**Kick-off memo: training UAV**

A supplier of flight-training kits to technical colleges wants a small fixed-wing pusher UAV. Students throw it, fly it, land it on grass and repair it themselves. The supplier wants 200 a year, at a factory cost of €350 or less with electronics and pack.

**What it must do**
- Carry a 30 g camera on top, with a clear view, without being rebalanced.
- Run on 11.1 V and 200 W. The colleges' packs and chargers use XT30 plugs.
- Fly for 5 minutes at an average of half power.
- Teach roll, pitch and yaw as separate controls: at least 15° each way for roll and pitch, and 20° for yaw, held at 30 m/s.
- Take off from one person's hand, and fly in winds up to 8 m/s.

**What it must stand**
- Turns of 5 g.
- Belly landings of 15 g on short grass. It has no landing gear.
- A day in a parked car at 60 °C, pack removed.

**Size and mass**
- It travels in one piece in a case of 800 × 600 × 160 mm inside.
- Take-off mass is 700 g at most, camera included.

**Safety and repair**
- The motor must stop when the radio signal is lost.
- The pack must come off its plug without tools.
- A student must be able to change any servo with hand tools, without cutting glue.

**Our shop**
We are a filament-printing workshop with a small electronics bench. The printers take 250 × 250 × 250 mm. There is €3,000 for tooling over the whole project.

## Design

**What the brief loads**

- Power: 200 W ÷ 11.1 V = 18 A.
- Pack: 100 W draws 9 A. An 1100 mAh pack used to 80% gives 0.88 Ah ÷ 9 A = 5.9 minutes.
- Wing at 5 g and 700 g: each half lifts 17 N, centred 164 mm outside the fuselage, so 2.8 N m at the root.
- Landing at 15 g: the tail tries to droop. I estimate 0.3 N m per g just behind the spars, so 4.5 N m.
- Controls at 30 m/s: dynamic pressure is 551 Pa. Taking all of it on one side's ailerons (262 × 20 mm) gives 2.9 N at 10 mm, or 29 N mm. This is a deliberate upper bound.

**Layout**

| Choice | Taken | Rejected, and why |
|---|---|---|
| Propeller place | End of the fuselage | On a pylon over the wing, a 122 mm propeller puts thrust more than 60 mm above the body, so every throttle change pitches the nose |
| Yaw surfaces | Two fins at 45° over a flat stabilizer | One upright fin of equal effect needs about 145 mm above a 31 mm high tail; the case allows 160 mm |
| Pitch and yaw | Separate elevator and rudders | A plain V-tail mixes them, which defeats the lesson |
| Wing joint | Glued on through spars | A plug-in wing adds joints and mass, and the case takes 705 mm whole |
| Aileron servos | In the fuselage, with torque rods | A 12.2 mm thick servo doesn't fit a 5.6 mm wing |
| Making the shells | Filament printing | 25 printed shapes at even €2,000 a mould is €250 an aircraft in the first year |

The chord is 64.5 mm. A small wing is quick to print and makes headway in 8 m/s of wind, but it must be thrown fast. At 510 to 600 g and a lift coefficient of 1, it stalls at 13 to 15 m/s. A 100 mm chord would bring that down by about a fifth, for half as much skin again.

**Balancing a motor at the tail**

Motor and propeller weigh 35 g, some 230 mm behind the balance point. Four choices answer that:
- The 106 g pack is long and thin (130 × 30 × 12.4 mm) and lies right at the front.
- The tail servos stand about 100 mm ahead of the tail ring, and work through pushrods.
- The tail's torque rods are aluminium. In steel they would weigh 10 g more.
- Two 5 g weights sit in the dome. Each moves the balance 5 × 251 ÷ 570 = 2.2 mm if thin walls print solid, or 2.6 mm at the budgeted 480 g.

The estimated balance point is 42 mm behind the leading edge, 9 mm ahead of the neutral point. The camera sits about 15 mm ahead of it and shifts it by less than 1 mm.

**Wing and spars**

Two 3 × 2 mm carbon tubes, 660 mm long, run through the fuselage. Their joint section modulus is 4.25 mm³, so 2.8 N m gives 660 MPa if the skins help nothing. Pultruded carbon is usually rated at 1,000 MPa or more in bending, but lift at the quarter chord could put 78% on the front tube, or 1,030 MPa. So strength isn't shown: the skins' share has to be worked out and a wing loaded, or the front tube made a solid rod. The printers can't take a 327 mm half wing, so it is split at 213.5 mm from the centreline, and the tubes carry the bending across the seam. The underside is flat, so the panels print on it without supports.

**Fuselage at the servo windows**

Each aileron servo looks out through a window that removes most of the side wall. Above it stays a longeron of 1.3 × 5.9 mm. In a landing the pair carries 4.5 N m ÷ 19 mm = 237 N, or 15 MPa on average and about 18 MPa at the top edge. The piece prints on its belly, so its layers run along that pull, where PETG breaks at some 40 MPa. The tail's shear and the window's corners add stress that is still to be worked out; the longeron may have to be thicker.

**Controls**

All four servos are the same 9 g class, 0.15 N m at stall, which keeps cost and spares down. I count a third of stall as continuous and lose a tenth in the links.

| Surface | Needed at 30 m/s | Continuous | Stall | Throw |
|---|---|---|---|---|
| Aileron, each side | 29 N mm | 51 N mm | 153 N mm | ±20° |
| Elevator | 22 N mm | 64 N mm | 191 N mm | ±20° |
| Both rudders | 22 N mm | 52 N mm | 157 N mm | right ±25°, left −23.4° to +27° |

The aileron servo's horn carries a 3 mm pin that runs in a forked crank, so the distance between their axes needn't be exact. The 2 mm aileron rod is spring steel. Over the 86 mm from crank to first glue point it twists 1.2°; aluminium would twist 3.4°. In the tail that length is 44 mm and the torque 11 N mm a side, so aluminium twists only 0.7°.

Bearings beside the cranks are reamed to 2.05 mm. The surfaces are glued through side ports well away from any bearing, after they are set level.

**Pieces and how they are made**

PLA would soften in a car at 60 °C; PETG does so only from about 70 °C. The sprung nose catches may still creep; if they do, they must be printed in ASA. The motor also heats its printed wall: if that passes 70 °C at full power, it needs a metal plate.

| Pieces | Material | Process and what it asks |
|---|---|---|
| Nose, rear fuselage, tail ring, tail cone | PETG | Printed standing on end; the nose's dome closes last |
| Centre fuselage, trays | PETG | Printed flat, layers along the body |
| Top cover | PETG | Printed on its flat top |
| Wing panels, stabilizers, fins, elevators, rudders | PETG | Printed on a flat face, strands along the span |
| Ailerons | PETG | Printed on end, for a true bore |
| Cranks, nose catches | PETG | Printed solid; the fork's slot is milled |
| Torque rods | Spring steel; aluminium 7075-T6 | Cut, with short flats |
| Pushrods | Stainless steel 304 | Cut wire, rolled threads |
| Flight controller | FR4 | Four-layer board, etched, parts placed by machine |

Bought: 2306 outrunner, 35 A speed controller, servos, receiver, pack, propeller, carbon tubes, ball links and screws.

**Current, leads and air**

The pack feeds the controller board by XT30, then a 30 A fuse and the speed controller. The servos' 5 V supply is fused separately, so a motor short doesn't take the controls with it. Four stalled servos at 0.7 A and the receiver at 0.1 A take 2.9 A of its 3 A, and the board's own 0.1 A may take the rest. The stall current has to be measured, and a larger converter chosen if it is any higher.

All leads to the rear pass through the 7.2 mm gap between the aileron servos. No lead crosses a moving joint. Air enters a 12 × 4.5 mm inlet in the nose, passes the pack and the speed controller, and leaves through four slots in the motor wall and two 2 mm holes in the belly's step.

**Assembly and repair**

1. Put the aileron servos into the centre fuselage. Foam pads wedge them, without glue.
2. Pass the spars through, glue on the wing panels, then hang the ailerons on their rods.
3. Build the tail as one unit: ring, surfaces, servo tray, cone and motor.
4. Glue on the rear fuselage, slide the tail unit in, and fasten it with three screws.
5. Fit the equipment tray, plug in, close the cover, fit the propeller, strap in the pack and snap on the nose.

For repair, the nose pulls off by hand and bares the pack's plug. The tail slides out with both its servos once its leads and its three screws, one of them under the top cover, are undone. The aileron servos lie under the top cover, which has two screws. Their horns come off from outside, and the leads between them are unplugged and lifted out, because each servo moves 7 mm inward before it lifts.

**Check against the brief**

| Target | Verdict |
|---|---|
| Case 800 × 600 × 160 mm | Met: 705 × 510 × 134 mm, blades level |
| 700 g with camera | Met on the budget: 480 + 30 g. Thin walls that print solid could make it 600 g; weigh the first one |
| 30 g camera, no rebalancing | Met by calculation: under 1 mm shift. The view is clear, as nothing ahead stands above the cover's 25 mm |
| 11.1 V, 200 W, XT30 | XT30 plugs and a 30 A fuse are fitted, but 200 W is shown only for bursts: the plugs' 30 A is a short-time rating, and 18 A exceeds their usual 15 A continuous. Their warmth at full power is to be tested, and the controller must limit full power to the time that allows |
| 5 minutes at half power | 5.9 by calculation; to be tested |
| Throws of 15° and 20° | Met: 20°, and 23.4° at the worse rudder end |
| Throws held at 30 m/s | Servos suffice by calculation; to be tested |
| Hand launch, 8 m/s wind | To be tested |
| 5 g turns, 15 g landings | To be tested; landings not met with a rigid propeller |
| 60 °C in a car | To be tested |
| Motor stops on signal loss | To be tested on each aircraft |
| Pack unplugged without tools | Met; the nose's pull, about 15 N, is to be tested |
| Servo change without cutting glue | Met; a spare needs its lead cut and crimped to the board's plug, and an aileron spare its ears cut off |
| 250 mm printers | Met: longest printed piece 224 mm |
| €3,000 tooling | No moulds, but reamer, milling fixture, thread rolls and gluing jigs are still to be added up |
| 200 a year | To be tested: print hours |
| €350 | Not costed; printing without moulds and four servos of one class serve it. Parts, print hours and assembly time have to be priced before release |

**Weak spots**

- Launch is the main risk: the stall speed is above an ordinary throw, so the motor must make up the rest. The propeller is just behind the thrower's hand, so the controller is to hold it still until the throw is felt and the propeller is clear of the arm. This launch lock isn't in the model yet. It takes a forward push of over 2 g for 0.1 s as a throw, and starts the motor 0.2 s after the push ends, but only if the acceleration, added up since the push began, still gives at least 6 m/s. At 8 m/s the aircraft has then gone 1.6 m and sunk 0.2 m at most, and the propeller, 240 mm behind the hand, is 1.4 m past the point of release; at 6 m/s it is 0.96 m past. A swing without letting go is braked by the arm, so the motor should stay locked; this is to be proved with the propeller off. The lock returns only when the transmitter disarms the motor, so a closed throttle in flight doesn't set it; students disarm before they pick the aircraft up. If tests show that the aircraft sinks to the grass before it has speed, it needs the 100 mm chord. That wing isn't drawn: its spars, ailerons and balance would have to be worked out again.
- An 80 g pack would move the balance back about 8 mm, which uses up nearly all the stability; at the budgeted 480 g it is 10 mm, which uses up all of it. Colleges have packs of their own, so eight more of the dome's 5 g weights are to come with each aircraft, enough for a pack of 66 g, with foam and a label in the nose that tells their use; the parts list lacks all three so far. A student sticks them on the front end of a lighter pack until the whole is as near 106 g as it gets, straps it in against the rear stop and fills the room ahead with foam. With an 80 g pack 98 mm long, five weights make 105 g and leave the balance about 1 mm further back. The nose's roof clears only packs as slim as the aircraft's own, 30 × 12.4 mm in section, and the label says so too. The usual 3S pack is thicker and doesn't fit, so many colleges would have to buy slim ones. Will the buyer agree to that? If not, nose and equipment tray must be enlarged for the colleges' packs.
- The propeller reaches below the belly unless it stops level. A blade hanging 61 − 16 = 45 mm down strikes the ground on landing, and also if the motor runs while the aircraft lies on its belly. It must be a folding propeller, swept back once the motor brakes. One has to be found whose folded blades clear the nut and stay above the belly's line, and its rated speed, thrust and weight have to be checked. Even then the motor mustn't run on the ground.
- A broken wing can't be unscrewed. Students can only glue it: is that repair enough for the colleges?
- The motor's screws enter only 2.4 mm and end 0.8 mm from the windings, so no longer screw may be used.
- The pack has no protection chip, since one could cut the servos in flight. The controller watches its voltage instead.

To the buyer: the model that follows still has a rigid propeller. No aircraft goes to students until that is put right, the launch lock has been proved, and throws and landings have been tried.

design.py (build123d, millimetres) builds the pieces and their assembly, and ends with product, the parts list, where each made piece names the folder of its shop programs. Its other words: bodies: what moves as one, the first standing still; joins: how the copies of a body hold; joints: a tree, each at 0 in the pose drawn; flexible: thin and springy; loops: pins that close a linkage; cables: drawn only; order: each copy with the way it comes from, and how far; show: about six seconds of the product at work; along: threaded on before the wire is fixed; in_place: wound, tied or threaded where it sits; yearly: how many are made in a year; spec: the ratings, loads, sizes and flows of such a product; drives: what moves each axis; tools: tool points with their payload; balances: it walks, flies, swims or balances. Part 1 of 3:

FILE: design.py
"""Aero X25: a printed fixed-wing pusher drone. x runs aft from the nose, y to the right wing, z up from the belly."""

import functools
import math

from build123d import *


CUT = Mode.SUBTRACT
SIDES = (-1, 1)  # left, right
UP, DOWN, AFT, AHEAD, LEFT, RIGHT = (0, 0, 1), (0, 0, -1), (1, 0, 0), (-1, 0, 0), (0, -1, 0), (0, 1, 0)

# Fits of the printed pieces
WALL = 1.0  # fuselage skin
SKIN = 0.6  # skin of wings and tail, three layers
FIT = 0.15  # a side, in glued and slid joints
GAP = 0.3  # at the ends of a control surface
HINGE_GAP = 0.4  # ahead of a control surface
LEAD_IN = 0.4
PILOT = 1.7  # for 2.2 tapping screws
INSERT_D, INSERT_L, SHORT_INSERT_L = 3.0, 4.0, 3.0  # M2 heat-set inserts
M2_CLEAR, M3_CLEAR = 2.3, 3.3

# Fuselage sections: half width, belly, top, lower corner radius, upper corner across, upper corner high
NOSE = (22.5, 0, 20, 3, 22, 15)
BOX = (25, 0, 25, 5, 3.5, 3.5)
WAIST = (25, 0, 25, 5, 8.5, 8.5)
BOOM = (25, 3, 25, 8.5, 8.5, 8.5)
HALF, TOP = BOX[0], BOX[2]
BOOM_FLOOR = BOOM[1] + WALL

# Fuselage stations
DOME_L, DOME_TIP_Z = 22, 4.5
SHOULDER = ((168, 0), (176, 0.06), (184, 0.2), (192, 0.38), (200, 0.59), (207, 0.79), (214, 1))  # x, share of the way from NOSE to BOX
NOSE_ROOM = ((4.6, 11.6, 12.2), (9, 16.4, 15.6), (13, 19.1, 17.4), (17, 20.7, 18.5))  # x, half width, roof
INLET_W, INLET_H, INLET_Z = 12, 4.5, 9.5  # cooling air for pack and speed controller, which leaves through the motor
NOSE_END = 220
WAIST_X, WAIST_L = 282, 3
STEP_X, SEAM_X = 289.5, 293
SPIGOT_L = 9
RAMP_X, RAMP_L = 425, 11
RING_X, RING_END, RING_WALL = 448, 468, 1.2
RING_PILOT_L = 3
CROWN_HALF, CROWN_TOP = 17, 31
CONE = ((468, 25, 3, 8.5), (471.5, 24.5, 3.1, 8.8), (475, 23, 3.3, 9.3), (478, 20.7, 3.6, 9.8), (481, 17.2, 4, 10))  # x, half width, belly, radius
CONE_CROWN = ((468, 17, 31, 0.5), (473, 16.9, 31, 1), (477.5, 16.3, 30.6, 2.4), (481, 14.6, 29.2, 4))  # x, half width, top, radius
CONE_END = CONE[-1][0]
MOTOR_WALL = 3.6  # keeps the tips of the M3x6 screws 0.8 from the windings
VENT_Y, VENT_Z, VENT_D = 15.6, 2.1, 2.0

# Fuselage fastenings
COVER_Z = 22.6
COVER_SCREW_X, COVER_SCREW_Y, COVER_SEAT_Z, COVER_BOSS_Z = 255, 20.6, 23, 21.4
COVER_PLAY, COVER_RECESS, COVER_NOTCH_Y = 0.2, 0.2, 23  # at each end; over the servos
NOSE_PIN_X, NOSE_PIN_Z, NOSE_PIN_PITCH, NOSE_PIN_D = 216.5, 12.4, 8.5, 2.2
CONE_SCREW_Y, CONE_SCREW_Z, CONE_SCREW_L = 12.3, 27.8, 30
CONE_SEAT_X = RING_X - INSERT_L + CONE_SCREW_L
LOW_SCREW_Y, LOW_SCREW_Z, LOW_LUG_T, LOW_LUG_R = 21, 13.2, 2.6, 2.2  # the cone's lower screws, from inside the ring

# Two leaf springs hold the nose by its four holes; a pull of about 15 N frees it, and bares pack and plug
CATCH_L, CATCH_ROOT, CATCH_TIP, CATCH_T, CATCH_SLANT = 22, 5, 2.2, 1.6, 10
CATCH_ROOT_W, CATCH_TIP_W, CATCH_PRELOAD, PIP_H = 8, 12.5, 0.3, 0.7
CATCH = {side: Pos(NOSE_PIN_X, side * (HALF - WALL + CATCH_PRELOAD), NOSE_PIN_Z) * Rot(0, 0, side * CATCH_SLANT) * Rot(-side * 90, 0, 0) for side in SIDES}

# Wing
SPAN, CHORD, WING_T = 705, 64.5, 5.6
WING_X, WING_Z = NOSE_END, 17
ROOT_CHORD = 61
AILERON_AT = 44.5  # hinge behind the leading edge
AILERON_X, AILERON_Z = WING_X + AILERON_AT, WING_Z + WING_T / 2
AILERON_Y, WING_SEAM, MID_RIB, TIP_RIB = 83.7, 213.5, 3.8, 1.8
INNER_AILERON_L = WING_SEAM - AILERON_Y - 2 * GAP
OUTER_AILERON_L = SPAN / 2 - TIP_RIB - WING_SEAM - MID_RIB - 2 * GAP
AILERON_MIDS = ((AILERON_Y + WING_SEAM) / 2, (WING_SEAM + MID_RIB + SPAN / 2 - TIP_RIB) / 2)
WINDOW_L, WINDOW_Y = 10.4, 30.4  # root window for the aileron crank
ROOT_BEARING_L = 8
ROOT_TENON_FROM, ROOT_TENON_TO, ROOT_TENON_T, ROOT_TENON_Y = 54, 59.5, 2.6, 20.5  # ties the wing to the fuselage behind the servo
GROOVE_W, GROOVE_DEPTH = 0.4, 0.2  # the lines under the spars
SPAR_ATS, SPAR_D, SPAR_BORE, SPAR_L = (12.5, 29), 3, 2, 660  # carbon tubes
WING_CELLS = ((1.8, 10), (15, 20.3), (21.2, 26.5), (31.5, 40.4))  # from, to behind the leading edge
AILERON_CELLS = (((46.4, SKIN), (53, SKIN), (53, 4), (46.4, 4.9)), ((53.6, SKIN), (61, SKIN), (61, 1.8), (57, 3.1), (53.6, 3.9)))

# Torque rods: piano wire in the wing, aluminium in the tail for the balance. They are round in every bearing.
# A flat at the inner end keys the crank, whose blind socket is the only bore that has glue in it as the rod goes in.
# The surfaces are then set level, and glued through ports far from the bearings, where further flats key the glue.
ROD_D, ROD_FLAT, ROD_CHAMFER = 2, 0.6, 0.3  # flat from the axis
ROD_BORE, ROD_BEARING, GLUE_BORE, KEY_PLAY = ROD_D + 2 * FIT, 2.05, 2.2, 0.12  # outer lugs; reamed, beside each crank; surfaces; cranks, a side, since their sockets print narrow and can't be drilled
ROD_SHORT = 0.5  # of the tip
AILERON_ROD_L, ELEVATOR_ROD_L, RUDDER_ROD_L = 326, 167.5, 160
PORT_D, PORT_FLAT_L, AILERON_PORTS, STRIP_PORTS = 1.5, 8, (-32, 32), (59, 128)

# Tail panels, about their hinge line: x aft, y along the span, z up
TAIL_X, STAB_Z, FIN_Z, FIN_ANGLE, FIN_SHIFT = 465.5, 7.8, 10.7, 45, 1.3
TAIL_T, TAIL_NOSE, TAIL_TRAIL, TAIL_EDGE = 4, RING_X - TAIL_X, 17.5, 1.2
TAIL_BACK = -TAIL_T / 2 - HINGE_GAP
STRIP_FROM, STRIP_TO, TAIL_TIP = 35.5, 168.2, 171
LUG_L, LUG_BACK, MID_LUG, ROOT_LUG_DROP = 5, RING_END - TAIL_X, 83.2, 1.3
TENON_Y, TENON_FROM, TENON_TO = 16.5, 450.5, 461
FIN_PIN_XS, FIN_PIN_Y, FIN_PIN_D, FIN_PIN_L, FIN_FOOT_Y = (452, 459), 18.8, 1.5, 10, 20.8
FIN_PIN_BORE = 1.75  # prints narrow, and still leaves room for the glue
STAB = Pos(TAIL_X, 0, STAB_Z)
FIN = {side: Location((TAIL_X, 0, FIN_Z), (side * FIN_ANGLE, 0, 0)) * Pos(0, side * FIN_SHIFT, 0) for side in SIDES}
STRIP_FLOOR, STRIP_CELLS = 0.4, ((1.7, 6.4, 1), (6.9, 10.9, 0.4), (11.4, 14.8, -0.6))  # from, to, roof
SOCKET_Y, SOCKET_TOP = 15.5, 11  # the ring's corner blocks for the stabilizer
FIN_BEARING = 15.5  # inner face of the ring's rudder bearing, along the hinge

# 9 g servo, case 23 x 12 x 24, 21-tooth spline; z = 0 under the ears
SERVO_L, SERVO_W, SERVO_AX = 22.8, 12.2, 6
SERVO_DOWN, SERVO_UP, COLLAR_D, COLLAR_H = 14, 6, 10.8, 4
EARS_L, EAR_T, EAR_PITCH = 32.3, 2.5, 27.8
SPLINE_D, SPLINE_H, SPLINE_TEETH = 4.8, 3, 21
SERVO_MID = SERVO_AX - SERVO_L / 2
COLLAR_TOP = SERVO_UP + COLLAR_H
SPLINE_TOP = COLLAR_TOP + SPLINE_H
HORN_T, HORN_TOP = 1.5, SPLINE_TOP + 1.2
SERVO_TORQUE, SERVO_SPEED = 0.15, 500  # stall N m, degrees a second

# Aileron servos: each stands on the floor between bulkhead, step and longeron, and a foam pad wedges it there
CABLE_WAY, DOOR_HALF = 3.6, 2.6  # half the gap between the servos, and between the steps
AILERON_SERVO_Z, AILERON_EAR_Y = WALL + SERVO_AX, CABLE_WAY + SERVO_DOWN
SERVO_FRONT, SERVO_BACK = AILERON_X - SERVO_W / 2, AILERON_X + SERVO_W / 2
BULKHEAD_T, BULKHEAD_Y, BULKHEAD_TOP, SERVO_STEP, STEP_TOP = 1.6, 4.5, 20, 0.6, 10
PAD_W, PAD_H, PAD_T, PAD_ROOM = 14, 18, 3, 2.2
BAY_FRONT, BAY_BACK = SERVO_FRONT - FIT, SERVO_BACK + SERVO_STEP + FIT  # the window in the side
LONGERON_Y, LONGERON_Z = AILERON_EAR_Y + SERVO_UP + 0.1, 16.7  # it carries the tail's weight over the window

# Linkages
HORN_R, CRANK_R, ELEVATOR_CRANK_R, CRANK_T, CRANK_W, CRANK_HUB_L = 6, 7, 8.5, 2.4, 4.4, 5.4
DRIVE_PIN_D, DRIVE_PIN_L = 3, 2.5  # on the aileron servo's horn; it runs in the crank's fork
FORK_R, FORK_L, FORK_T, FORK_HUB_D, PRONG_W = AILERON_Z - AILERON_SERVO_Z - HORN_R, 8.7, 2.2, 5.2, 2.4
FORK_SLOT, FORK_ROOT, FORK_Y = DRIVE_PIN_D + 0.04, FORK_R - 0.3, WINDOW_Y - GAP
PRONG_RELIEF = 0.8  # the tips fall away outward, to swing clear of the horn's hub
ELEVATOR_HUB_HALF, RUDDER_CRANK_Y = SOCKET_Y - GAP, FIN_BEARING - GAP
AILERON_ROD_Y = SPAN / 2 - ROD_SHORT - AILERON_ROD_L
ELEVATOR_ROD_Y, RUDDER_ROD_Y = (TAIL_TIP - ROD_SHORT - length for length in (ELEVATOR_ROD_L, RUDDER_ROD_L))
TAIL_SERVO_Z = 14.3
ELEVATOR_SERVO_X, ELEVATOR_EAR_Y, RUDDER_SERVO_X, RUDDER_EAR_Y = 326, -1, 360, -8
TAIL_SERVOS = ((ELEVATOR_SERVO_X, ELEVATOR_EAR_Y), (RUDDER_SERVO_X, RUDDER_EAR_Y))
BALL_D, BALL_RISE, STUD_L = 4, 3.4, 4
LINK_D, LINK_T, LINK_L, LINK_TAIL_D, LINK_THREAD = 5.6, 2.4, 12, 3.6, 8
ELEVATOR_ARM_Y = -2.2
PUSHROD_D, PUSHROD_THREAD, ELEVATOR_PUSHROD_L, RUDDER_PUSHROD_L = 1.8, 9, 128, 95
SERVO_TRAY_X, SERVO_TRAY_HALF, TRAY_T, POST_DEPTH = 299, 16.5, 1.2, 7.3
SERVO_TRAY_END = RING_X - RING_PILOT_L  # its shoulders stop on the ring's pilots
SERVO_TRAY_Z = BOOM[1] + RING_WALL
SERVO_DECK = SERVO_TRAY_Z + TRAY_T
TRAY_TAB_END, TRAY_TAB_HALF = 458, 15  # glued on the ring's floor
TONGUE_X, TONGUE_Y, TONGUE_HALF, TONGUE_T, TONGUE_TIP = 278.5, 10.5, 4.5, 2.2, 3.3  # its screw lies under the top cover
TONGUE_SLOT_L, TONGUE_SLOT_W = 3.5, 2.5  # takes up the printed lengths of tray and fuselage

# 2306 outrunner, four M3 on a 16 cross, M5 shaft; z = 0 on its mounting face
MOTOR_Z, MOTOR_HOLES = 16, 16
BASE_D, BASE_T, TUBE_D, TUBE_TOP = 25, 3, 10, 12
STATOR_D, STATOR_H, STATOR_Z, POLES = 23, 6, 4.8, 12
BELL_D, BELL_BORE, BELL_FROM, BELL_TO, BELL_R, MAGNETS = 27.4, 26, 1.8, 15, 4.5, 14
SHAFT_D, STUD_D, SEAT_Z, SHAFT_END = 4, 5, 17.5, 29
BEARING_D, BEARING_W, BEARING_ZS = 8, 3, (2, 9)  # MR84
PROP_D, PROP_PITCH, HUB_D, HUB_T, PROP_NUT_H = 122, 127, 12, 6, 5
BLADE = ((4, 5.5, 3), (9, 7, 2.4), (14, 9.6, 1.8), (21, 11.3, 1.4), (29, 11.2, 1.2), (37, 10.6, 1), (45, 9.2, 0.9), (52, 7.5, 0.8), (57, 5.8, 0.7), (59.6, 4.4, 0.6), (PROP_D / 2, 2, 0.4))  # radius, chord, thickness

# Equipment in the nose
TRAY_X, TRAY_END, TRAY_Z, TRAY_HALF, TRAY_TIP_HALF = 5.4, 229, 1.2, 19.2, 10.4
TRAY_RIB_Y, TRAY_RIB_LOW = 17.9, 9
TRAY_RIB = ((160, TRAY_RIB_LOW), (168, 10.6), (176, 11.8), (184, 13.8), (200, 19.6), (214, 23.8), (NOSE_END - 0.5, 23.8))  # x, top: under the nose's roof
CHEEK_X, CHEEK_Y, CHEEK_LOW, CHEEK_TOP = 213, HALF - WALL - FIT, 5.8, 20.5
BATTERY_X, BATTERY_L, BATTERY_W, BATTERY_H, BATTERY_R = 21, 130, 30, 12.4, 2
BATTERY_Z = TRAY_Z + TRAY_T
STOP_T, STOP_TOP, STOP_PLAY = 2, 6.4, 0.5
BED_FRONT, BED_BACK = BATTERY_X - STOP_PLAY - STOP_T, BATTERY_X + BATTERY_L + STOP_PLAY + STOP_T
STRAP_W, STRAP_T, STRAP_LAP = 10, 1.2, 30
WEIGHT_X, WEIGHT_SIZE, WEIGHTS = 11.3, (11.5, 19, 3), 2  # each moves the balance 2.2 forward
BOARD_X, BOARD_Z, BOARD_L, BOARD_W, BOARD_T, BOARD_R = 203, 6.6, 50, 35, 1.6, 2
BOARD_TOP = BOARD_Z + BOARD_T
BOARD_HOLES = [(x, y) for x in (-22, 22) for y in (-14.5, 14.5)]
BOARD_HOLE_D = 2.5  # clears the 2.2 tapping screws
BATTERY_SOCKET_X, POWER_SOCKET_X = -13, 18  # the XT30 solder pins, from the board's middle
XT30_W, XT30_H, XT30_PITCH, XT30_HOLE = 10.2, 5.2, 5, 1.9
XT30_FROM, XT30_MOUTH, XT30_DEPTH, XT30_GRIP = 4, 13, 6, 7  # from the solder pins
PH_PITCH, PH_W, PH_H, PH_PLUG_TOP = 2, 4.5, 6, 8  # JST PH
PLUG_GRIP = 0.02  # a side
LEAD_SOCKETS = {"left aileron": (16, -12), "elevator": (10.2, -12), "rudder": (4.4, -12), "right aileron": (16, 12), "throttle": (10.2, 12)}
RECEIVER_SOCKET = (4.4, 11)
RECEIVER_AT, RECEIVER_SIZE = (244, 11.5), (18, 11, 3)
ESC_X, ESC_Z, ESC_SIZE = 292, 13.5, (28, 14, 5)  # on edge, in the stream of air from between the aileron servos
MOTOR_SOCKET_AT = (405, -8)
MR30_W, MR30_H, MR30_PITCH, MR30_DEPTH, MR30_GRIP = 11, 5, 3.3, 6, 8
MR30_MOUTH = (MR30_DEPTH + MR30_GRIP) / 2
TAPE_L, TAPE_W, TAPE_T = 16, 9, 0.5


# ---------------------------------------------------------------- shared features

def block(x0, x1, y0, y1, z0, z1, mode=Mode.ADD):
    with Locations(((x0 + x1) / 2, (y0 + y1) / 2, (z0 + z1) / 2)):
        Box(abs(x1 - x0), abs(y1 - y0), abs(z1 - z0), mode=mode)


def peg(start, way, d, length, mode=Mode.ADD):
    with Locations(Plane(start, z_dir=way)):
        Cylinder(d / 2, length, align=(Align.CENTER, Align.CENTER, Align.MIN), mode=mode)


def bore(start, way, d, length, lead=0.0):
    """A hole from start, with a lead-in at its mouth."""
    peg(start, way, d, length, CUT)
    if lead:
        with Locations(Plane(start, z_dir=way)):
            Cone(d / 2 + lead, d / 2, lead, align=(Align.CENTER, Align.CENTER, Align.MIN), mode=CUT)


def outline(plane, points):
    with BuildSketch(plane) as sketch:
        with BuildLine():
            Polyline(*points, close=True)
        make_face()
    return sketch.sketch


def along_x(shape, length, mode=Mode.ADD):
    extrude(shape, amount=length, dir=(1, 0, 0), mode=mode)


def along_y(shape, length, mode=Mode.ADD):
    extrude(shape, amount=length, dir=(0, 1, 0), mode=mode)


def at_x(x):
    return Plane.YZ.offset(x)


def at_y(y):
    return Plane.XZ.offset(-y)


def hull(x, half, belly, top, low, across, high):
    """A fuselage section: flat belly and sides, round lower corners, elliptic upper ones."""
    corners = [((half - low, belly), (half, belly), (half, belly + low)), ((half, top - high), (half, top), (half - across, top)),
               ((across - half, top), (-half, top), (-half, top - high)), ((-half, belly + low), (-half, belly), (low - half, belly))]
    with BuildSketch(at_x(x)) as sketch:
        with BuildLine():
            for before, corner in zip(corners[-1:] + corners, corners):
                Line(before[2], corner[0])
                Bezier(*corner, weights=[1, math.sqrt(0.5), 1])
        make_face()
    return sketch.sketch


def inset(section, wall):
    half, belly, top, *radii = section
    return (half - wall, belly + wall, top - wall, *(r - wall for r in radii))


def rod_section(plane, play=0.0):
    with BuildSketch(plane) as sketch:
        Circle(ROD_D / 2 + play)
        with Locations((ROD_FLAT + play, 0)):
            Rectangle(ROD_D, 2 * ROD_D, align=(Align.MIN, Align.CENTER), mode=CUT)
    return sketch.sketch


def rod_socket(mouth, way, flat, depth):
    """A blind keyed bore with a lead-in; the rod bottoms in it."""
    plane = Plane(mouth, x_dir=flat, z_dir=way)
    extrude(rod_section(plane, KEY_PLAY), amount=depth, dir=way, mode=CUT)
    loft([rod_section(plane, KEY_PLAY + LEAD_IN), rod_section(plane.offset(LEAD_IN), KEY_PLAY)], mode=CUT)


def glue_port(x, y, z):
    """From a surface's bore out through its nose, low in the hinge gap."""
    bore((x, y, z), (-1, 0, -1), PORT_D, WING_T)


def facing(origin, z_dir, x_dir=None):
    return Plane(origin, x_dir=x_dir, z_dir=z_dir).location


def spot(place, x=0.0, y=0.0, z=0.0):
    return (place * Pos(x, y, z)).position


def way_of(place, x=0, y=0, z=0):
    return spot(place, x, y, z) - spot(place)


def mirrored(part):
    with BuildPart() as other:
        mirror(part, about=Plane.XZ)
    return other.part


# ---------------------------------------------------------------- fuselage

def dome_section(angle):
    x, full = DOME_L * (1 - math.cos(math.radians(angle))), math.sin(math.radians(angle))
    half, _, top, low, across, high = NOSE
    belly = low - math.sqrt(low ** 2 - max(low - x, 0) ** 2)
    return hull(x, half * full, belly, DOME_TIP_Z + (top - DOME_TIP_Z) * full, low * full, across * full, high * full)


def shoulder_sections(wall):
    return [hull(x, *inset([a + (b - a) * share for a, b in zip(NOSE, BOX)], wall)) for x, share in SHOULDER]


def make_nose():
    with BuildPart() as nose:
        loft([dome_section(angle) for angle in range(6, 91, 7)])
        for wall, mode in ((0, Mode.ADD), (WALL, CUT)):
            along_x(hull(DOME_L, *inset(NOSE, wall)), SHOULDER[0][0] - DOME_L, mode)
            loft(shoulder_sections(wall), mode=mode)
            along_x(hull(SHOULDER[-1][0], *inset(BOX, wall)), NOSE_END - SHOULDER[-1][0], mode)
        room = [hull(x, half, WALL, roof, 2, half - 0.5, roof - 5) for x, half, roof in NOSE_ROOM]
        loft([*room, hull(DOME_L, *inset(NOSE, WALL))], ruled=True, mode=CUT)
        ceiling = NOSE_ROOM[0][0]
        with BuildSketch(at_x(0)) as inlet:
            with Locations((0, INLET_Z)):
                RectangleRounded(INLET_W, INLET_H, 1)
        along_x(inlet.sketch, ceiling, CUT)
        block(ceiling - 0.6, ceiling, -INLET_W / 2, INLET_W / 2, WALL, INLET_Z + INLET_H / 2, CUT)  # the dome closes round the inlet in two bridges
        for side in SIDES:
            for way in SIDES:
                bore((NOSE_PIN_X, side * HALF, NOSE_PIN_Z + way * NOSE_PIN_PITCH / 2), (0, -side, 0), NOSE_PIN_D, 2 * WALL)
    return nose.part


def make_nose_catch():
    """A leaf with two conical pips, which find the nose's holes."""
    root, tip = CATCH_ROOT_W / 2, CATCH_TIP_W / 2
    edge = [(-CATCH_L, root), (CATCH_ROOT - CATCH_L, root), (-CATCH_TIP, tip), (CATCH_TIP, tip)]
    with BuildPart() as catch:
        extrude(outline(Plane.XY, edge + [(x, -y) for x, y in reversed(edge)]), amount=CATCH_T, dir=DOWN)
        with Locations(Rot(0, CATCH_SLANT, 0)):  # square to the nose's side
            Box(4 * CATCH_TIP, 2 * CATCH_TIP_W, CATCH_T, align=(Align.CENTER, Align.CENTER, Align.MIN), mode=CUT)
            with Locations(*[(0, way * NOSE_PIN_PITCH / 2, -CATCH_PRELOAD) for way in SIDES]):
                Cone(NOSE_PIN_D / 2 + CATCH_PRELOAD, NOSE_PIN_D / 2 - PIP_H, PIP_H + CATCH_PRELOAD, align=(Align.CENTER, Align.CENTER, Align.MIN))
    return catch.part


@functools.cache
def centre_shell():
    """The box at the wing, which the cover's seam divides."""
    with BuildPart() as shell:
        along_x(hull(NOSE_END, *BOX), WAIST_X - NOSE_END)
        loft([hull(WAIST_X, *BOX), hull(WAIST_X + WAIST_L, *WAIST)])
        along_x(hull(WAIST_X + WAIST_L, *WAIST), STEP_X - WAIST_X - WAIST_L)
        loft([hull(STEP_X, *WAIST), hull(SEAM_X, *BOOM)])
        along_x(hull(NOSE_END, *inset(BOX, WALL)), WAIST_X - WALL - NOSE_END, CUT)
        along_x(hull(WAIST_X - WALL, *inset(BOOM, WALL)), SEAM_X - WAIST_X + WALL, CUT)  # socket for the rear fuselage
    return shell.part


def make_centre_fuselage():
    pad_wall = SERVO_BACK + PAD_ROOM
    with BuildPart() as centre:
        add(centre_shell())
        block(NOSE_END, SEAM_X, -HALF, HALF, COVER_Z, TOP + 1, CUT)
        block(WAIST_X - 2 * WALL, SEAM_X, -21.5, 21.5, COVER_Z - 2, TOP, CUT)  # squares off the socket's lips
        for side in SIDES:
            # ribs that stop the equipment tray, and carry the spars, the cover's screws and the wing's tenon
            for x0, x1, reach, top in ((TRAY_END, WING_X + SPAR_ATS[0] + 3, 19.5, COVER_BOSS_Z), (WING_X + SPAR_ATS[1] - 3, BAY_FRONT, 17.6, COVER_BOSS_Z), (BAY_BACK, WAIST_X - WALL, 19.5, COVER_Z - 2)):
                along_x(outline(at_x(x0), [(side * y, z) for y, z in ((reach, 0.5), (20.5, 0.5), (24.4, 4.4), (24.4, top), (reach, top))]), x1 - x0)
            block(WING_X + SPAR_ATS[0] - 3, WING_X + SPAR_ATS[0] + 3, side * 19.5, side * 24.4, COVER_BOSS_Z, COVER_Z)
            block(WING_X + SPAR_ATS[1] - 3, WING_X + SPAR_ATS[1] + 2.6, side * 17.6, side * 24.4, COVER_BOSS_Z, COVER_Z)
            # longeron, bulkhead with its step, and the wall behind the pad
            block(WING_X + SPAR_ATS[1], WAIST_X - WALL, side * LONGERON_Y, side * 24.4, LONGERON_Z - 2, COVER_Z)
            bulkhead = ((DOOR_HALF, 0.5), (19, 0.5), (19, BULKHEAD_TOP), (BULKHEAD_Y, BULKHEAD_TOP), (BULKHEAD_Y, STEP_TOP + 2), (DOOR_HALF, STEP_TOP))
            along_x(outline(at_x(SERVO_FRONT - BULKHEAD_T), [(side * y, z) for y, z in bulkhead]), BULKHEAD_T)
            block(SERVO_FRONT, SERVO_FRONT + SERVO_STEP, side * DOOR_HALF, side * (CABLE_WAY - 0.05), 0.5, STEP_TOP)
            block(pad_wall, pad_wall + BULKHEAD_T, side * BULKHEAD_Y, side * 20, 0.5, BULKHEAD_TOP)
            with BuildSketch(at_y(side * 19)) as window:
                with Locations((BAY_FRONT, WALL)):
                    Rectangle(BAY_BACK - BAY_FRONT, LONGERON_Z - WALL, align=(Align.MIN, Align.MIN))
                fillet(window.vertices().group_by(Axis.Y)[-1], 2)
            along_y(window.sketch, side * 7, CUT)
            block(WING_X + ROOT_TENON_FROM - FIT, WING_X + ROOT_TENON_TO + FIT, side * (ROOT_TENON_Y - FIT), side * HALF, WING_Z - FIT, WING_Z + ROOT_TENON_T + FIT, CUT)
            bore((COVER_SCREW_X, side * COVER_SCREW_Y, COVER_BOSS_Z), DOWN, INSERT_D, INSERT_L + 2)
            bore((SEAM_X, side * VENT_Y, VENT_Z), AHEAD, VENT_D, SEAM_X - WAIST_X + 2 * WALL)  # air outlets in the step
        seat = [(pad_wall + 1, 0.5), (WAIST_X - WALL, 0.5), (WAIST_X - WALL, BOOM_FLOOR), (WAIST_X - 2 * WALL, SERVO_TRAY_Z), (pad_wall + 1, SERVO_TRAY_Z)]
        along_y(outline(at_y(TONGUE_Y - TONGUE_HALF), seat), 2 * TONGUE_HALF - 1)  # holds the servo tray, whose tongue rides up its ramp
        bore((TONGUE_X, TONGUE_Y, SERVO_TRAY_Z), DOWN, INSERT_D, SHORT_INSERT_L + 0.4)
        for at in SPAR_ATS:
            bore((WING_X + at, HALF, AILERON_Z), LEFT, SPAR_D + 0.2, 2 * HALF)
    return centre.part


def make_top_cover():
    front = NOSE_END + COVER_PLAY
    with BuildPart() as cover:
        add(centre_shell())
        block(front, SEAM_X - COVER_PLAY, -HALF, HALF, COVER_Z, TOP, Mode.INTERSECT)
        # a tongue under the nose's skin, a stiffener, room over the servos, and a rib that keeps them apart
        along_y(outline(at_y(-15), [(front - 1.4, 22.2), (front - 1.4, 22.6), (front, 24), (front, 24.5), (front + 3.8, 24.5), (front + 1.5, 22.2)]), 30)
        block(240, 241.2, -22, 22, COVER_Z, TOP - 0.5)
        block(BAY_FRONT, BAY_BACK, -HALF, HALF, COVER_Z, TOP - WALL + COVER_RECESS, CUT)
        block(COVER_SCREW_X - 4, WAIST_X - 2, GAP - CABLE_WAY, CABLE_WAY - GAP, COVER_Z - 0.8, TOP - 0.5)
        block(BAY_BACK + 3, WAIST_X - 2, COVER_NOTCH_Y, HALF, COVER_Z, COVER_Z + 0.8, CUT)  # for a fingernail
        for side in SIDES:
            block(BAY_FRONT, BAY_BACK, side * COVER_NOTCH_Y, side * HALF, COVER_Z, TOP, CUT)
            peg((COVER_SCREW_X, side * COVER_SCREW_Y, COVER_BOSS_Z), UP, 6, TOP - 0.8 - COVER_BOSS_Z)
            bore((COVER_SCREW_X, side * COVER_SCREW_Y, TOP), DOWN, 4.3, TOP - COVER_SEAT_Z)
            bore((COVER_SCREW_X, side * COVER_SCREW_Y, TOP), DOWN, M2_CLEAR, 5)
    return cover.part


def crown(wall, end):
    """The raised deck that the fins stand against, with its ramp."""
    low = TOP - 3
    points = [(RAMP_X + wall, low), (RAMP_X + wall, TOP - wall), (RAMP_X + RAMP_L + wall / 2, CROWN_TOP - wall), (end, CROWN_TOP - wall), (end, low)]
    return outline(at_y(wall - CROWN_HALF), points)


def make_rear_fuselage():
    spigot, throat = inset(BOOM, WALL + FIT), inset(BOOM, 2 * WALL + FIT)
    with BuildPart() as rear:
        along_x(hull(SEAM_X, *BOOM), RING_X - SEAM_X)
        along_y(crown(0, RING_X), 2 * CROWN_HALF)
        along_x(hull(SEAM_X - SPIGOT_L + 1, *spigot), SPIGOT_L - 1)
        loft([hull(SEAM_X - SPIGOT_L, *inset(spigot, 0.2)), hull(SEAM_X - SPIGOT_L + 1, *spigot)])
        along_x(hull(SEAM_X - SPIGOT_L, *throat), SPIGOT_L + 2, CUT)
        loft([hull(SEAM_X + 2, *throat), hull(SERVO_TRAY_X - 1, *inset(BOOM, WALL))], mode=CUT)
        along_x(hull(SERVO_TRAY_X - 1, *inset(BOOM, WALL)), RING_X - SERVO_TRAY_X + 1, CUT)
        along_y(crown(WALL, RING_X), 2 * (CROWN_HALF - WALL), CUT)
        block(SEAM_X - SPIGOT_L, SERVO_TRAY_X, TONGUE_Y - TONGUE_HALF - GAP, TONGUE_Y + TONGUE_HALF + GAP, BOOM_FLOOR, MOTOR_Z, CUT)  # lets the tray's tongue through
        for side in SIDES:
            # bosses for the cone's screws, and rails that hold the servo tray down
            along_y(outline(at_y(side * (CONE_SCREW_Y - 3)), [(RAMP_X + 0.5, TOP - WALL), (RAMP_X + 0.5, TOP - 0.5), (RAMP_X + RAMP_L + 0.3, CROWN_TOP - 0.5), (RING_X, CROWN_TOP - 0.5), (RING_X, TOP - WALL)]), side * (CROWN_HALF - CONE_SCREW_Y + 2.5))
            bore((RING_X, side * CONE_SCREW_Y, CONE_SCREW_Z), (-1, 0, 0), INSERT_D, INSERT_L + 2)
            edge, lip = SERVO_TRAY_HALF + GAP, SERVO_DECK + GAP
            rail = [(edge, BOOM_FLOOR - 0.4), (edge + 1.8, BOOM_FLOOR - 0.2), (edge + 1.2, lip + 1), (edge - 1.2, lip + 1), (edge - 1.2, lip), (edge, lip)]
            along_x(outline(at_x(SERVO_TRAY_X), [(side * y, z) for y, z in rail]), RING_X - 4 - SERVO_TRAY_X)
    return rear.part


def fin_point(along, down):
    """(y, z) of a place along the right fin's hinge, and square to it toward the fin's underside."""
    point = spot(FIN[1], 0, along, -down)
    return point.Y, point.Z


def ring_bearings(side):
    """Outer mouth, direction and length of the elevator's and the rudder's bearing."""
    return [(spot(place, y=side * HALF), way_of(place, y=-side), HALF - inner) for place, inner in ((STAB, SOCKET_Y), (FIN[side], FIN_BEARING))]


@functools.cache
def ring_outside():
    with BuildPart() as ring:
        along_x(hull(RING_X, *BOOM), RING_END - RING_X)
        block(RING_X, RING_END, -CROWN_HALF, CROWN_HALF, TOP - 3, CROWN_TOP)
    return ring.part


def hub_room(y):
    """About a tail hinge: a crank's hub slides in from ahead, up to two flanks that line it up with the bearing."""
    r = CRANK_W / 2 + FIT
    flank = r * math.sqrt(2)
    return outline(at_y(y), [(-2 * r, -r), (flank - r, -r), (flank, 0), (flank - r, r), (-2 * r, r)])


def rudder_cup():
    """Hangs from the right rudder's bearing, and holds the crank while its rod goes in."""
    floor = RUDDER_CRANK_Y - CRANK_HUB_L - GAP
    with BuildPart() as cup:
        block(-1, LUG_BACK, floor - 1, RUDDER_CRANK_Y - CRANK_T - GAP, -3.2, 3.6)
        block(-1, LUG_BACK, floor, FIN_BEARING + 1, 2.6, 3.6)
        along_y(hub_room(floor), CRANK_HUB_L, CUT)
    return FIN[1] * cup.part


def make_tail_ring():
    wall = RING_WALL
    with BuildPart() as room:
        along_x(hull(RING_X, *inset(BOOM, wall)), RING_END - RING_X)
        block(RING_X, RING_END, -CROWN_HALF + wall, CROWN_HALF - wall, TOP - 3, CROWN_TOP - wall)
        for side in SIDES:
            block(RING_X, RING_END, side * SOCKET_Y, side * HALF, 0, SOCKET_TOP, CUT)
            corner = [(9.3, CROWN_TOP), fin_point(FIN_BEARING, -3.6), fin_point(FIN_BEARING, 2.5), fin_point(FIN_BEARING + 3, 2.8), (HALF, 21.2), (HALF, CROWN_TOP)]
            along_x(outline(at_x(RING_X), [(side * y, z) for y, z in corner]), RING_END - RING_X, CUT)  # rudder bearing
            block(RING_END - LOW_LUG_T, RING_END, side * (LOW_SCREW_Y - LOW_LUG_R), side * HALF, 0, LOW_SCREW_Z + LOW_LUG_R, CUT)
    with BuildPart() as pilots:  # they enter the rear fuselage's lower corners
        along_x(hull(RING_X - RING_PILOT_L, *inset(BOOM, WALL + FIT)), RING_PILOT_L)
        block(RING_X - RING_PILOT_L, RING_X, -SOCKET_Y, SOCKET_Y, 0, TOP, CUT)
        block(RING_X - RING_PILOT_L, RING_X, -HALF, HALF, SOCKET_TOP, TOP, CUT)
    with BuildPart() as cradles:  # hold the elevator crank while its rods go in
        for side in SIDES:
            block(-1, LUG_BACK, side * 8, side * 10, BOOM_FLOOR - STAB_Z, -1.4)
        along_y(hub_room(-SOCKET_Y), 2 * SOCKET_Y, CUT)
    with BuildPart() as ring:
        add(ring_outside())
        add(room.part, mode=CUT)
        add([pilots.part, STAB * cradles.part, rudder_cup(), mirrored(rudder_cup())])
        for side in SIDES:
            block(TENON_FROM - FIT, TENON_TO + FIT, side * (TENON_Y - FIT), side * (HALF + 1), STAB_Z - TAIL_T / 2 - FIT, STAB_Z + TAIL_T / 2 + FIT, CUT)
            for mouth, way, length in ring_bearings(side):
                bore(mouth, way, ROD_BEARING, length)
            bore((RING_END, side * CONE_SCREW_Y, CONE_SCREW_Z), AHEAD, M2_CLEAR, RING_END - RING_X)
            bore((RING_END, side * LOW_SCREW_Y, LOW_SCREW_Z), AHEAD, M2_CLEAR, LOW_LUG_T)
            for x in FIN_PIN_XS:
                bore((x, side * FIN_PIN_Y, TOP), DOWN, FIN_PIN_BORE, 5)
    return ring.part


def make_tail_cone():
    firewall = CONE_END - MOTOR_WALL
    with BuildPart() as room:
        loft([hull(RING_END, *inset(BOOM, RING_WALL)), hull(473, 22.4, 4.4, 23.8, 7.8, 7.8, 7.8), hull(firewall, 19.4, 4.8, 23.8, 8.4, 8.4, 8.4)])
        block(RING_END, firewall, -9, 9, MOTOR_Z, 29)
        for side in SIDES:
            block(RING_END, firewall, side * (LOW_SCREW_Y - INSERT_D), side * HALF, LOW_SCREW_Z - INSERT_D, LOW_SCREW_Z + INSERT_D, CUT)  # boss
    with BuildPart() as cone:
        loft([hull(x, half, belly, TOP, r, r, r) for x, half, belly, r in CONE])
        loft([hull(x, half, MOTOR_Z, top, 1, r, r) for x, half, top, r in CONE_CROWN])
        add(room.part, mode=CUT)
        for side in SIDES:
            block(RING_END, RING_END + 3, side * 11, side * (SOCKET_Y - FIT), BOOM_FLOOR - 0.2, SERVO_DECK)
            block(RING_END - 3, RING_END, side * 11, side * (SOCKET_Y - FIT), SERVO_TRAY_Z + FIT, SERVO_DECK)  # pilots into the ring
            bore((CONE_END, side * CONE_SCREW_Y, CONE_SCREW_Z), AHEAD, 4.2, CONE_END - CONE_SEAT_X)
            bore((CONE_END, side * CONE_SCREW_Y, CONE_SCREW_Z), AHEAD, M2_CLEAR, CONE_END - RING_END)
            bore((RING_END, side * LOW_SCREW_Y, LOW_SCREW_Z), AFT, INSERT_D, SHORT_INSERT_L + 1.2)
        with BuildSketch(at_x(firewall)) as holes:
            with Locations((0, MOTOR_Z)):
                Circle(3.6)  # relief for the shaft's end
                with PolarLocations(MOTOR_HOLES / 2, 4):
                    Circle(M3_CLEAR / 2)
                with PolarLocations(9.3, 4, 45):
                    SlotOverall(7.4, 3.2, rotation=90)  # phase leads and cooling air
        along_x(holes.sketch, MOTOR_WALL, CUT)
    return cone.part


def catch_plan(side, x0, x1, z0, z1, level):
    """A rectangle that lies along a nose catch, seen from above."""
    corners = [spot(CATCH[side], x, 0, z) for x, z in ((x0, z0), (x1, z0), (x1, z1), (x0, z1))]
    return outline(Plane.XY.offset(level), [(corner.X, corner.Y) for corner in corners])


def make_equipment_tray():
    """Carries trim weights, battery and controller, and guides the nose onto the centre fuselage."""
    edge = [(TRAY_X, TRAY_TIP_HALF), (BED_FRONT, TRAY_HALF), (TRAY_END, TRAY_HALF)]
    rib = [(BED_FRONT, TRAY_Z), (BED_FRONT, TRAY_RIB_LOW), *TRAY_RIB, (NOSE_END - 0.5, CHEEK_TOP), (TRAY_END, CHEEK_TOP), (TRAY_END, TRAY_Z)]
    with BuildPart() as tray:
        extrude(outline(Plane.XY.offset(TRAY_Z), edge + [(x, -y) for x, y in reversed(edge)]), amount=TRAY_T, dir=UP)
        for x, length in ((168, 18), (BOARD_X, 34)):
            with BuildSketch():
                with Locations((x, 0)):
                    RectangleRounded(length, 19, 3)
            extrude(amount=5, mode=CUT)
        for x in (BED_FRONT, BED_BACK - STOP_T):
            block(x, x + STOP_T, -TRAY_HALF, TRAY_HALF, TRAY_Z, STOP_TOP)  # the pack's end stops
        block(BED_FRONT - STRAP_T - GAP, BED_BACK + STRAP_T + GAP, -STRAP_W / 2 - 0.5, STRAP_W / 2 + 0.5, 0, BATTERY_Z, CUT)  # the strap's way under them
        for side in SIDES:
            along_y(outline(at_y(side * TRAY_RIB_Y), rib), side * (TRAY_HALF - TRAY_RIB_Y))
            for x, top in ((CHEEK_X, CHEEK_LOW), (NOSE_END, CHEEK_TOP)):
                cheek = [(TRAY_RIB_Y, TRAY_Z), (CHEEK_Y - 4, TRAY_Z), (CHEEK_Y, TRAY_Z + 4), (CHEEK_Y, top), (TRAY_RIB_Y, top)]
                along_x(outline(at_x(x), [(side * y, z) for y, z in cheek]), TRAY_END - x)
            lead = [(CHEEK_X, side * (CHEEK_Y - 1)), (CHEEK_X + 1.2, side * CHEEK_Y), (CHEEK_X + 1.2, side * HALF), (CHEEK_X, side * HALF)]
            extrude(outline(Plane.XY, lead), amount=TOP, dir=UP, mode=CUT)
            # a boss with a slot for the catch's root
            front, back = (spot(CATCH[side], x).X for x in (-CATCH_L - 1.4, CATCH_ROOT - CATCH_L))
            boss = [(TRAY_RIB_Y, TRAY_Z), (TRAY_HALF, TRAY_Z), (TRAY_HALF + 3.2, TRAY_Z + 3.2), (TRAY_HALF + 3.2, NOSE_PIN_Z + 1.6), (TRAY_RIB_Y, NOSE_PIN_Z + 1.6)]
            along_x(outline(at_x(front), [(side * y, z) for y, z in boss]), back - front)
            extrude(catch_plan(side, -CATCH_L - 3, CATCH_ROOT - CATCH_L + 1, 1.1, 4, 0), amount=TOP, dir=UP, mode=CUT)
            extrude(catch_plan(side, -CATCH_L, CATCH_ROOT - CATCH_L + 1, -CATCH_T - 0.1, 0.1, NOSE_PIN_Z - CATCH_ROOT_W / 2), amount=TOP, dir=UP, mode=CUT)
        for x, y in BOARD_HOLES:
            peg((BOARD_X + x, y, TRAY_Z), UP, 5.4, BOARD_Z - TRAY_Z)
            bore((BOARD_X + x, y, BOARD_Z), DOWN, PILOT, BOARD_Z)
    return tray.part


def ear_screws(x):
    return [x - SERVO_MID + way * EAR_PITCH / 2 for way in SIDES]


def make_servo_tray():
    """Carries both tail servos and the speed controller, ties the ring's foot to the centre fuselage, and slides out with the tail."""
    with BuildPart() as tray:
        with BuildSketch(Plane.XY.offset(SERVO_TRAY_Z)) as floor:
            with Locations(((SERVO_TRAY_X + SERVO_TRAY_END) / 2, 0)):
                Rectangle(SERVO_TRAY_END - SERVO_TRAY_X, 2 * SERVO_TRAY_HALF)
            chamfer(floor.vertices().group_by(Axis.X)[0], 2)
            for x, y, length, width in ((RUDDER_SERVO_X + 4, 8, 30, 11), (ELEVATOR_SERVO_X + 5, 8, 28, 11), (389, 0, 12, 22), (409, 7, 22, 10), (432, 0, 18, 24)):
                with Locations((x, y)):
                    RectangleRounded(length, width, 2, mode=CUT)
        extrude(amount=TRAY_T)
        block(SERVO_TRAY_END - 2, TRAY_TAB_END, -TRAY_TAB_HALF, TRAY_TAB_HALF, SERVO_TRAY_Z, SERVO_DECK)
        for side, start in zip(SIDES, (380, 381)):
            block(start, TRAY_TAB_END, side * (TRAY_TAB_HALF - TRAY_T), side * TRAY_TAB_HALF, SERVO_DECK, SERVO_DECK + 2.4)
        tip, root, top = TONGUE_X - TONGUE_TIP, SERVO_TRAY_X + 3, SERVO_TRAY_Z + TONGUE_T
        along_y(outline(at_y(TONGUE_Y - TONGUE_HALF), [(tip, top), (tip, SERVO_TRAY_Z + 1), (tip + 1, SERVO_TRAY_Z), (root, SERVO_TRAY_Z), (root, top)]), 2 * TONGUE_HALF)
        with BuildSketch(Plane.XY.offset(SERVO_TRAY_Z)):
            with Locations((TONGUE_X, TONGUE_Y)):
                SlotOverall(TONGUE_SLOT_L, TONGUE_SLOT_W)
        extrude(amount=TONGUE_T, mode=CUT)
        block(ESC_X - TAPE_L / 2 - 1, root, TONGUE_Y - TONGUE_HALF, TONGUE_Y - TONGUE_HALF + 1.6, top, ESC_Z + TAPE_W / 2)  # carries the speed controller
        for x, y in TAIL_SERVOS:
            middle = x - SERVO_MID
            block(middle - EARS_L / 2 - 0.5, middle + EARS_L / 2 + 0.5, y - POST_DEPTH, y, SERVO_DECK, TAIL_SERVO_Z + 3.5)
            if x == ELEVATOR_SERVO_X:  # a fence keeps the cables off the linkages
                block(middle, middle + EARS_L / 2 + 0.5, y - 2.4, y, SERVO_DECK, TOP - 2)
            block(middle - SERVO_L / 2 - 0.25, middle + SERVO_L / 2 + 0.25, y - POST_DEPTH, y, TAIL_SERVO_Z - SERVO_W / 2 - FIT, TOP, CUT)
            for screw in ear_screws(x):
                bore((screw, y, TAIL_SERVO_Z), (0, -1, 0), PILOT, POST_DEPTH)
    return tray.part


# ---------------------------------------------------------------- wing: x from the leading edge, z from the underside

def wing_section(y, start=0.0, end=CHORD):
    with BuildSketch(at_y(y)) as sketch:
        with BuildLine():
            Spline((0, 2), (2.2, 4.4), (5, 5.25), (10, WING_T), tangents=((0, 1), (1, 0)))
            Line((10, WING_T), (AILERON_AT + 1.5, WING_T))
            ThreePointArc((AILERON_AT + 1.5, WING_T), (56, 4), (CHORD, 1.1))
            Polyline((CHORD, 1.1), (CHORD, 0), (1.2, 0))
            ThreePointArc((1.2, 0), (0.33, 0.9), (0, 2))
        make_face()
        with Locations(((start + end) / 2, 0)):
            Rectangle(end - start, 4 * WING_T, mode=Mode.INTERSECT)
    return sketch.sketch


def wing_cells(y):
    """Four hollow cells between the skins and the webs."""
    with BuildSketch(at_y(y)) as sketch:
        (front, back), *others = WING_CELLS
        with BuildLine():
            Polyline((front, SKIN), (back, SKIN), (back, WING_T - SKIN - 0.4), (front + 3, WING_T - SKIN - 0.4), (front, 1.8), close=True)
        make_face()
        for front, back in others:
            with Locations(((front + back) / 2, WING_T / 2)):
                Rectangle(back - front, WING_T - 2 * SKIN)
    return sketch.sketch

def bore_roof(r):
    """A bore that lies in the print is roofed by two slopes and a short bridge."""
    return [(-r * 0.7, r * 0.7), (r * 0.7, r * 0.7), (r * 0.41, r), (-r * 0.41, r)]


def spar_bore(y, at):
    r = SPAR_D / 2 + 0.1
    with BuildSketch(at_y(y)) as sketch:
        with Locations((at, WING_T / 2)):
            Circle(r)
            Polygon(*bore_roof(r), align=None)
    return sketch.sketch


WING_BACK = AILERON_AT - WING_T / 2 - HINGE_GAP


def make_right_inner_wing():
    with BuildPart() as wing:
        along_y(wing_section(HALF, end=WING_BACK), WING_SEAM - HALF)
        along_y(wing_section(HALF, WING_BACK, ROOT_CHORD), AILERON_Y - HALF)
        block(AILERON_AT - WINDOW_L / 2, AILERON_AT + WINDOW_L / 2, HALF, WINDOW_Y, -1, WING_T + 1, CUT)
        block(ROOT_TENON_FROM, ROOT_TENON_TO, ROOT_TENON_Y, HALF, 0, ROOT_TENON_T)
        chamfer(wing.edges().group_by(Axis.Y)[0], LEAD_IN)
        along_y(wing_cells(WINDOW_Y + 2), WING_SEAM, CUT)
        block(AILERON_AT + 2.3, 54, WINDOW_Y + ROOT_BEARING_L, AILERON_Y, SKIN, 3.6, CUT)
        for at in SPAR_ATS:
            along_y(spar_bore(HALF, at), WING_SEAM, CUT)
            bore((at, HALF, WING_T / 2), RIGHT, SPAR_D, 1, LEAD_IN)
            block(at - GROOVE_W / 2, at + GROOVE_W / 2, HALF, WING_SEAM, 0, GROOVE_DEPTH, CUT)
        bore((AILERON_AT, AILERON_Y, WING_T / 2), LEFT, ROD_BORE, AILERON_Y - WINDOW_Y - ROOT_BEARING_L, LEAD_IN)
        bore((AILERON_AT, WINDOW_Y + ROOT_BEARING_L, WING_T / 2), LEFT, ROD_BEARING, ROOT_BEARING_L, (ROD_BORE - ROD_BEARING) / 2)
    return wing.part


def make_left_inner_wing():
    return mirrored(make_right_inner_wing())


def make_right_outer_wing():
    tip = SPAN / 2
    with BuildPart() as wing:
        along_y(wing_section(WING_SEAM, end=WING_BACK), tip - WING_SEAM)
        along_y(wing_section(WING_SEAM, WING_BACK), MID_RIB)
        along_y(wing_section(tip - TIP_RIB, WING_BACK), TIP_RIB)  # leans on the aileron under a knock
        along_y(wing_cells(WING_SEAM), tip - TIP_RIB - WING_SEAM, CUT)
        for at in SPAR_ATS:
            along_y(spar_bore(WING_SEAM, at), SPAR_L / 2 + 2 - WING_SEAM, CUT)
            bore((at, WING_SEAM, WING_T / 2), RIGHT, SPAR_D, 1, LEAD_IN)
            block(at - GROOVE_W / 2, at + GROOVE_W / 2, WING_SEAM, tip, 0, GROOVE_DEPTH, CUT)
        for y, length in ((tip, TIP_RIB), (WING_SEAM + MID_RIB, MID_RIB)):
            bore((AILERON_AT, y, WING_T / 2), LEFT, ROD_BORE, length, ROD_CHAMFER)
    return wing.part


def make_left_outer_wing():
    return mirrored(make_right_outer_wing())


def aileron(length):
    with BuildPart() as surface:
        along_y(wing_section(-length / 2, AILERON_AT), length)
        peg((AILERON_AT, -length / 2, WING_T / 2), (0, 1, 0), WING_T, length)
        for cell in AILERON_CELLS:
            along_y(outline(at_y(-length / 2), cell), length, CUT)
        for side in SIDES:
            bore((AILERON_AT, side * length / 2, WING_T / 2), (0, -side, 0), GLUE_BORE, length / 2, ROD_CHAMFER)
        for y in AILERON_PORTS:
            glue_port(AILERON_AT, y, WING_T / 2)
    return surface.part


def make_inner_aileron():
    return aileron(INNER_AILERON_L)


def make_outer_aileron():
    return aileron(OUTER_AILERON_L)


def make_spar():
    with BuildPart() as spar:
        peg((0, -SPAR_L / 2, 0), (0, 1, 0), SPAR_D, SPAR_L)
        bore((0, -SPAR_L / 2, 0), (0, 1, 0), SPAR_BORE, SPAR_L)
    return spar.part


def rod_flats(start, mouth, ports):
    """From and to, along a rod that begins at start: in its crank, and under the glue ports."""
    return [(0, mouth - start + 0.2), *((y - start - PORT_FLAT_L / 2, y - start + PORT_FLAT_L / 2) for y in ports)]


AILERON_FLATS = rod_flats(AILERON_ROD_Y, FORK_Y, [middle + y for middle in AILERON_MIDS for y in AILERON_PORTS])
ELEVATOR_FLATS = rod_flats(ELEVATOR_ROD_Y, ELEVATOR_HUB_HALF, STRIP_PORTS)
RUDDER_FLATS = rod_flats(RUDDER_ROD_Y, RUDDER_CRANK_Y, STRIP_PORTS)


def torque_rod(length, flats):
    with BuildPart() as rod:
        peg((0, 0, 0), RIGHT, ROD_D, length)
        chamfer(rod.edges().filter_by(GeomType.CIRCLE), ROD_CHAMFER)
        for start, end in flats:
            block(-ROD_D, ROD_D, start, end, -ROD_D, -ROD_FLAT, CUT)
    return rod.part


def make_aileron_rod():
    return torque_rod(AILERON_ROD_L, AILERON_FLATS)


def make_elevator_rod():
    return torque_rod(ELEVATOR_ROD_L, ELEVATOR_FLATS)


def make_rudder_rod():
    return torque_rod(RUDDER_ROD_L, RUDDER_FLATS)


def make_aileron_crank():
    """A fork that hangs from the rod over the horn's pin, so that their distance needn't be exact; y = 0 on its outer face."""
    hub, half = FORK_HUB_D / 2, FORK_SLOT / 2 + PRONG_W
    edge = [(hub, 0), (half, 1.5 - FORK_R), (half, PRONG_RELIEF - FORK_L), (FORK_SLOT / 2, -FORK_L)]
    with BuildPart() as crank:
        along_y(outline(at_y(0), edge + [(-x, z) for x, z in reversed(edge)]), -FORK_T)
        peg((0, 0, 0), LEFT, FORK_HUB_D, FORK_Y - HALF - GAP)
        with BuildSketch(at_y(0)) as slot:
            SlotCenterPoint((0, -FORK_L), (0, -FORK_ROOT), FORK_SLOT)
        along_y(slot.sketch, -FORK_T, CUT)
        rod_socket((0, 0, 0), LEFT, DOWN, FORK_Y - AILERON_ROD_Y)
    return crank.part


# ---------------------------------------------------------------- tail

def tail_panel(root):
    """The fixed panel that stabilizer and fins share, with its three hinge lugs."""
    t = TAIL_T / 2
    with BuildPart() as panel:
        with BuildSketch(at_y(root)) as section:
            with BuildLine():
                Polyline((TAIL_NOSE + 1.2, -t), (TAIL_BACK, -t), (TAIL_BACK, t), (TAIL_NOSE + 1.4, t))
                Bezier((TAIL_NOSE + 1.4, t), (TAIL_NOSE, 0.8), (TAIL_NOSE, -0.3))
                Bezier((TAIL_NOSE, -0.3), (TAIL_NOSE, -t + 0.3), (TAIL_NOSE + 1.2, -t))
            make_face()
        along_y(section.sketch, TAIL_TIP - root)
        block(TAIL_BACK, LUG_BACK, STRIP_FROM - GAP - LUG_L, STRIP_FROM - GAP, -t - ROOT_LUG_DROP, t)
        block(TAIL_BACK, LUG_BACK, MID_LUG, MID_LUG + LUG_L, -t, t)
        block(TAIL_BACK, LUG_BACK, STRIP_TO + GAP, TAIL_TIP, -t, t)
        block(TAIL_NOSE + 2, TAIL_BACK - 4.4, STRIP_FROM, TAIL_TIP - 1.5, SKIN - t, t - SKIN, CUT)  # hollow cells
        block(TAIL_BACK - 3.5, TAIL_BACK - 0.9, STRIP_FROM, TAIL_TIP - 1.5, SKIN - t, t - SKIN, CUT)
        for y in (STRIP_FROM - GAP, MID_LUG + LUG_L, TAIL_TIP):
            bore((0, y, 0), LEFT, ROD_BORE, LUG_L, ROD_CHAMFER)
    return panel.part


def make_right_stabilizer():
    with BuildPart() as stab:
        add(tail_panel(TENON_Y))
        add(STAB.inverse() * ring_outside(), mode=CUT)
        block(TENON_FROM - TAIL_X, TENON_TO - TAIL_X, TENON_Y, HALF + 1, -TAIL_T / 2, TAIL_T / 2)
    return stab.part


def make_left_stabilizer():
    return mirrored(make_right_stabilizer())


def make_right_fin():
    inward = FIN[1].inverse()
    with BuildPart() as foot:
        block(RING_X + 1.3, TAIL_X + TAIL_BACK, CROWN_HALF, FIN_FOOT_Y, TOP - 0.6, 29.5)
    with BuildPart() as seat:
        add(ring_outside())
        block(RING_X - 1, RING_END, 0, CROWN_HALF, MOTOR_Z, CROWN_TOP + 5)
        block(RING_X - 1, RING_X, 0, HALF, MOTOR_Z, TOP)
        for x in FIN_PIN_XS:
            peg((x, FIN_PIN_Y, TOP - 2), (0, 0, 1), FIN_PIN_BORE, 14)
    with BuildPart() as fin:
        add(tail_panel(FIN_BEARING + 3))
        add(inward * foot.part)
        add(inward * seat.part, mode=CUT)
    return fin.part


def make_left_fin():
    return mirrored(make_right_fin())
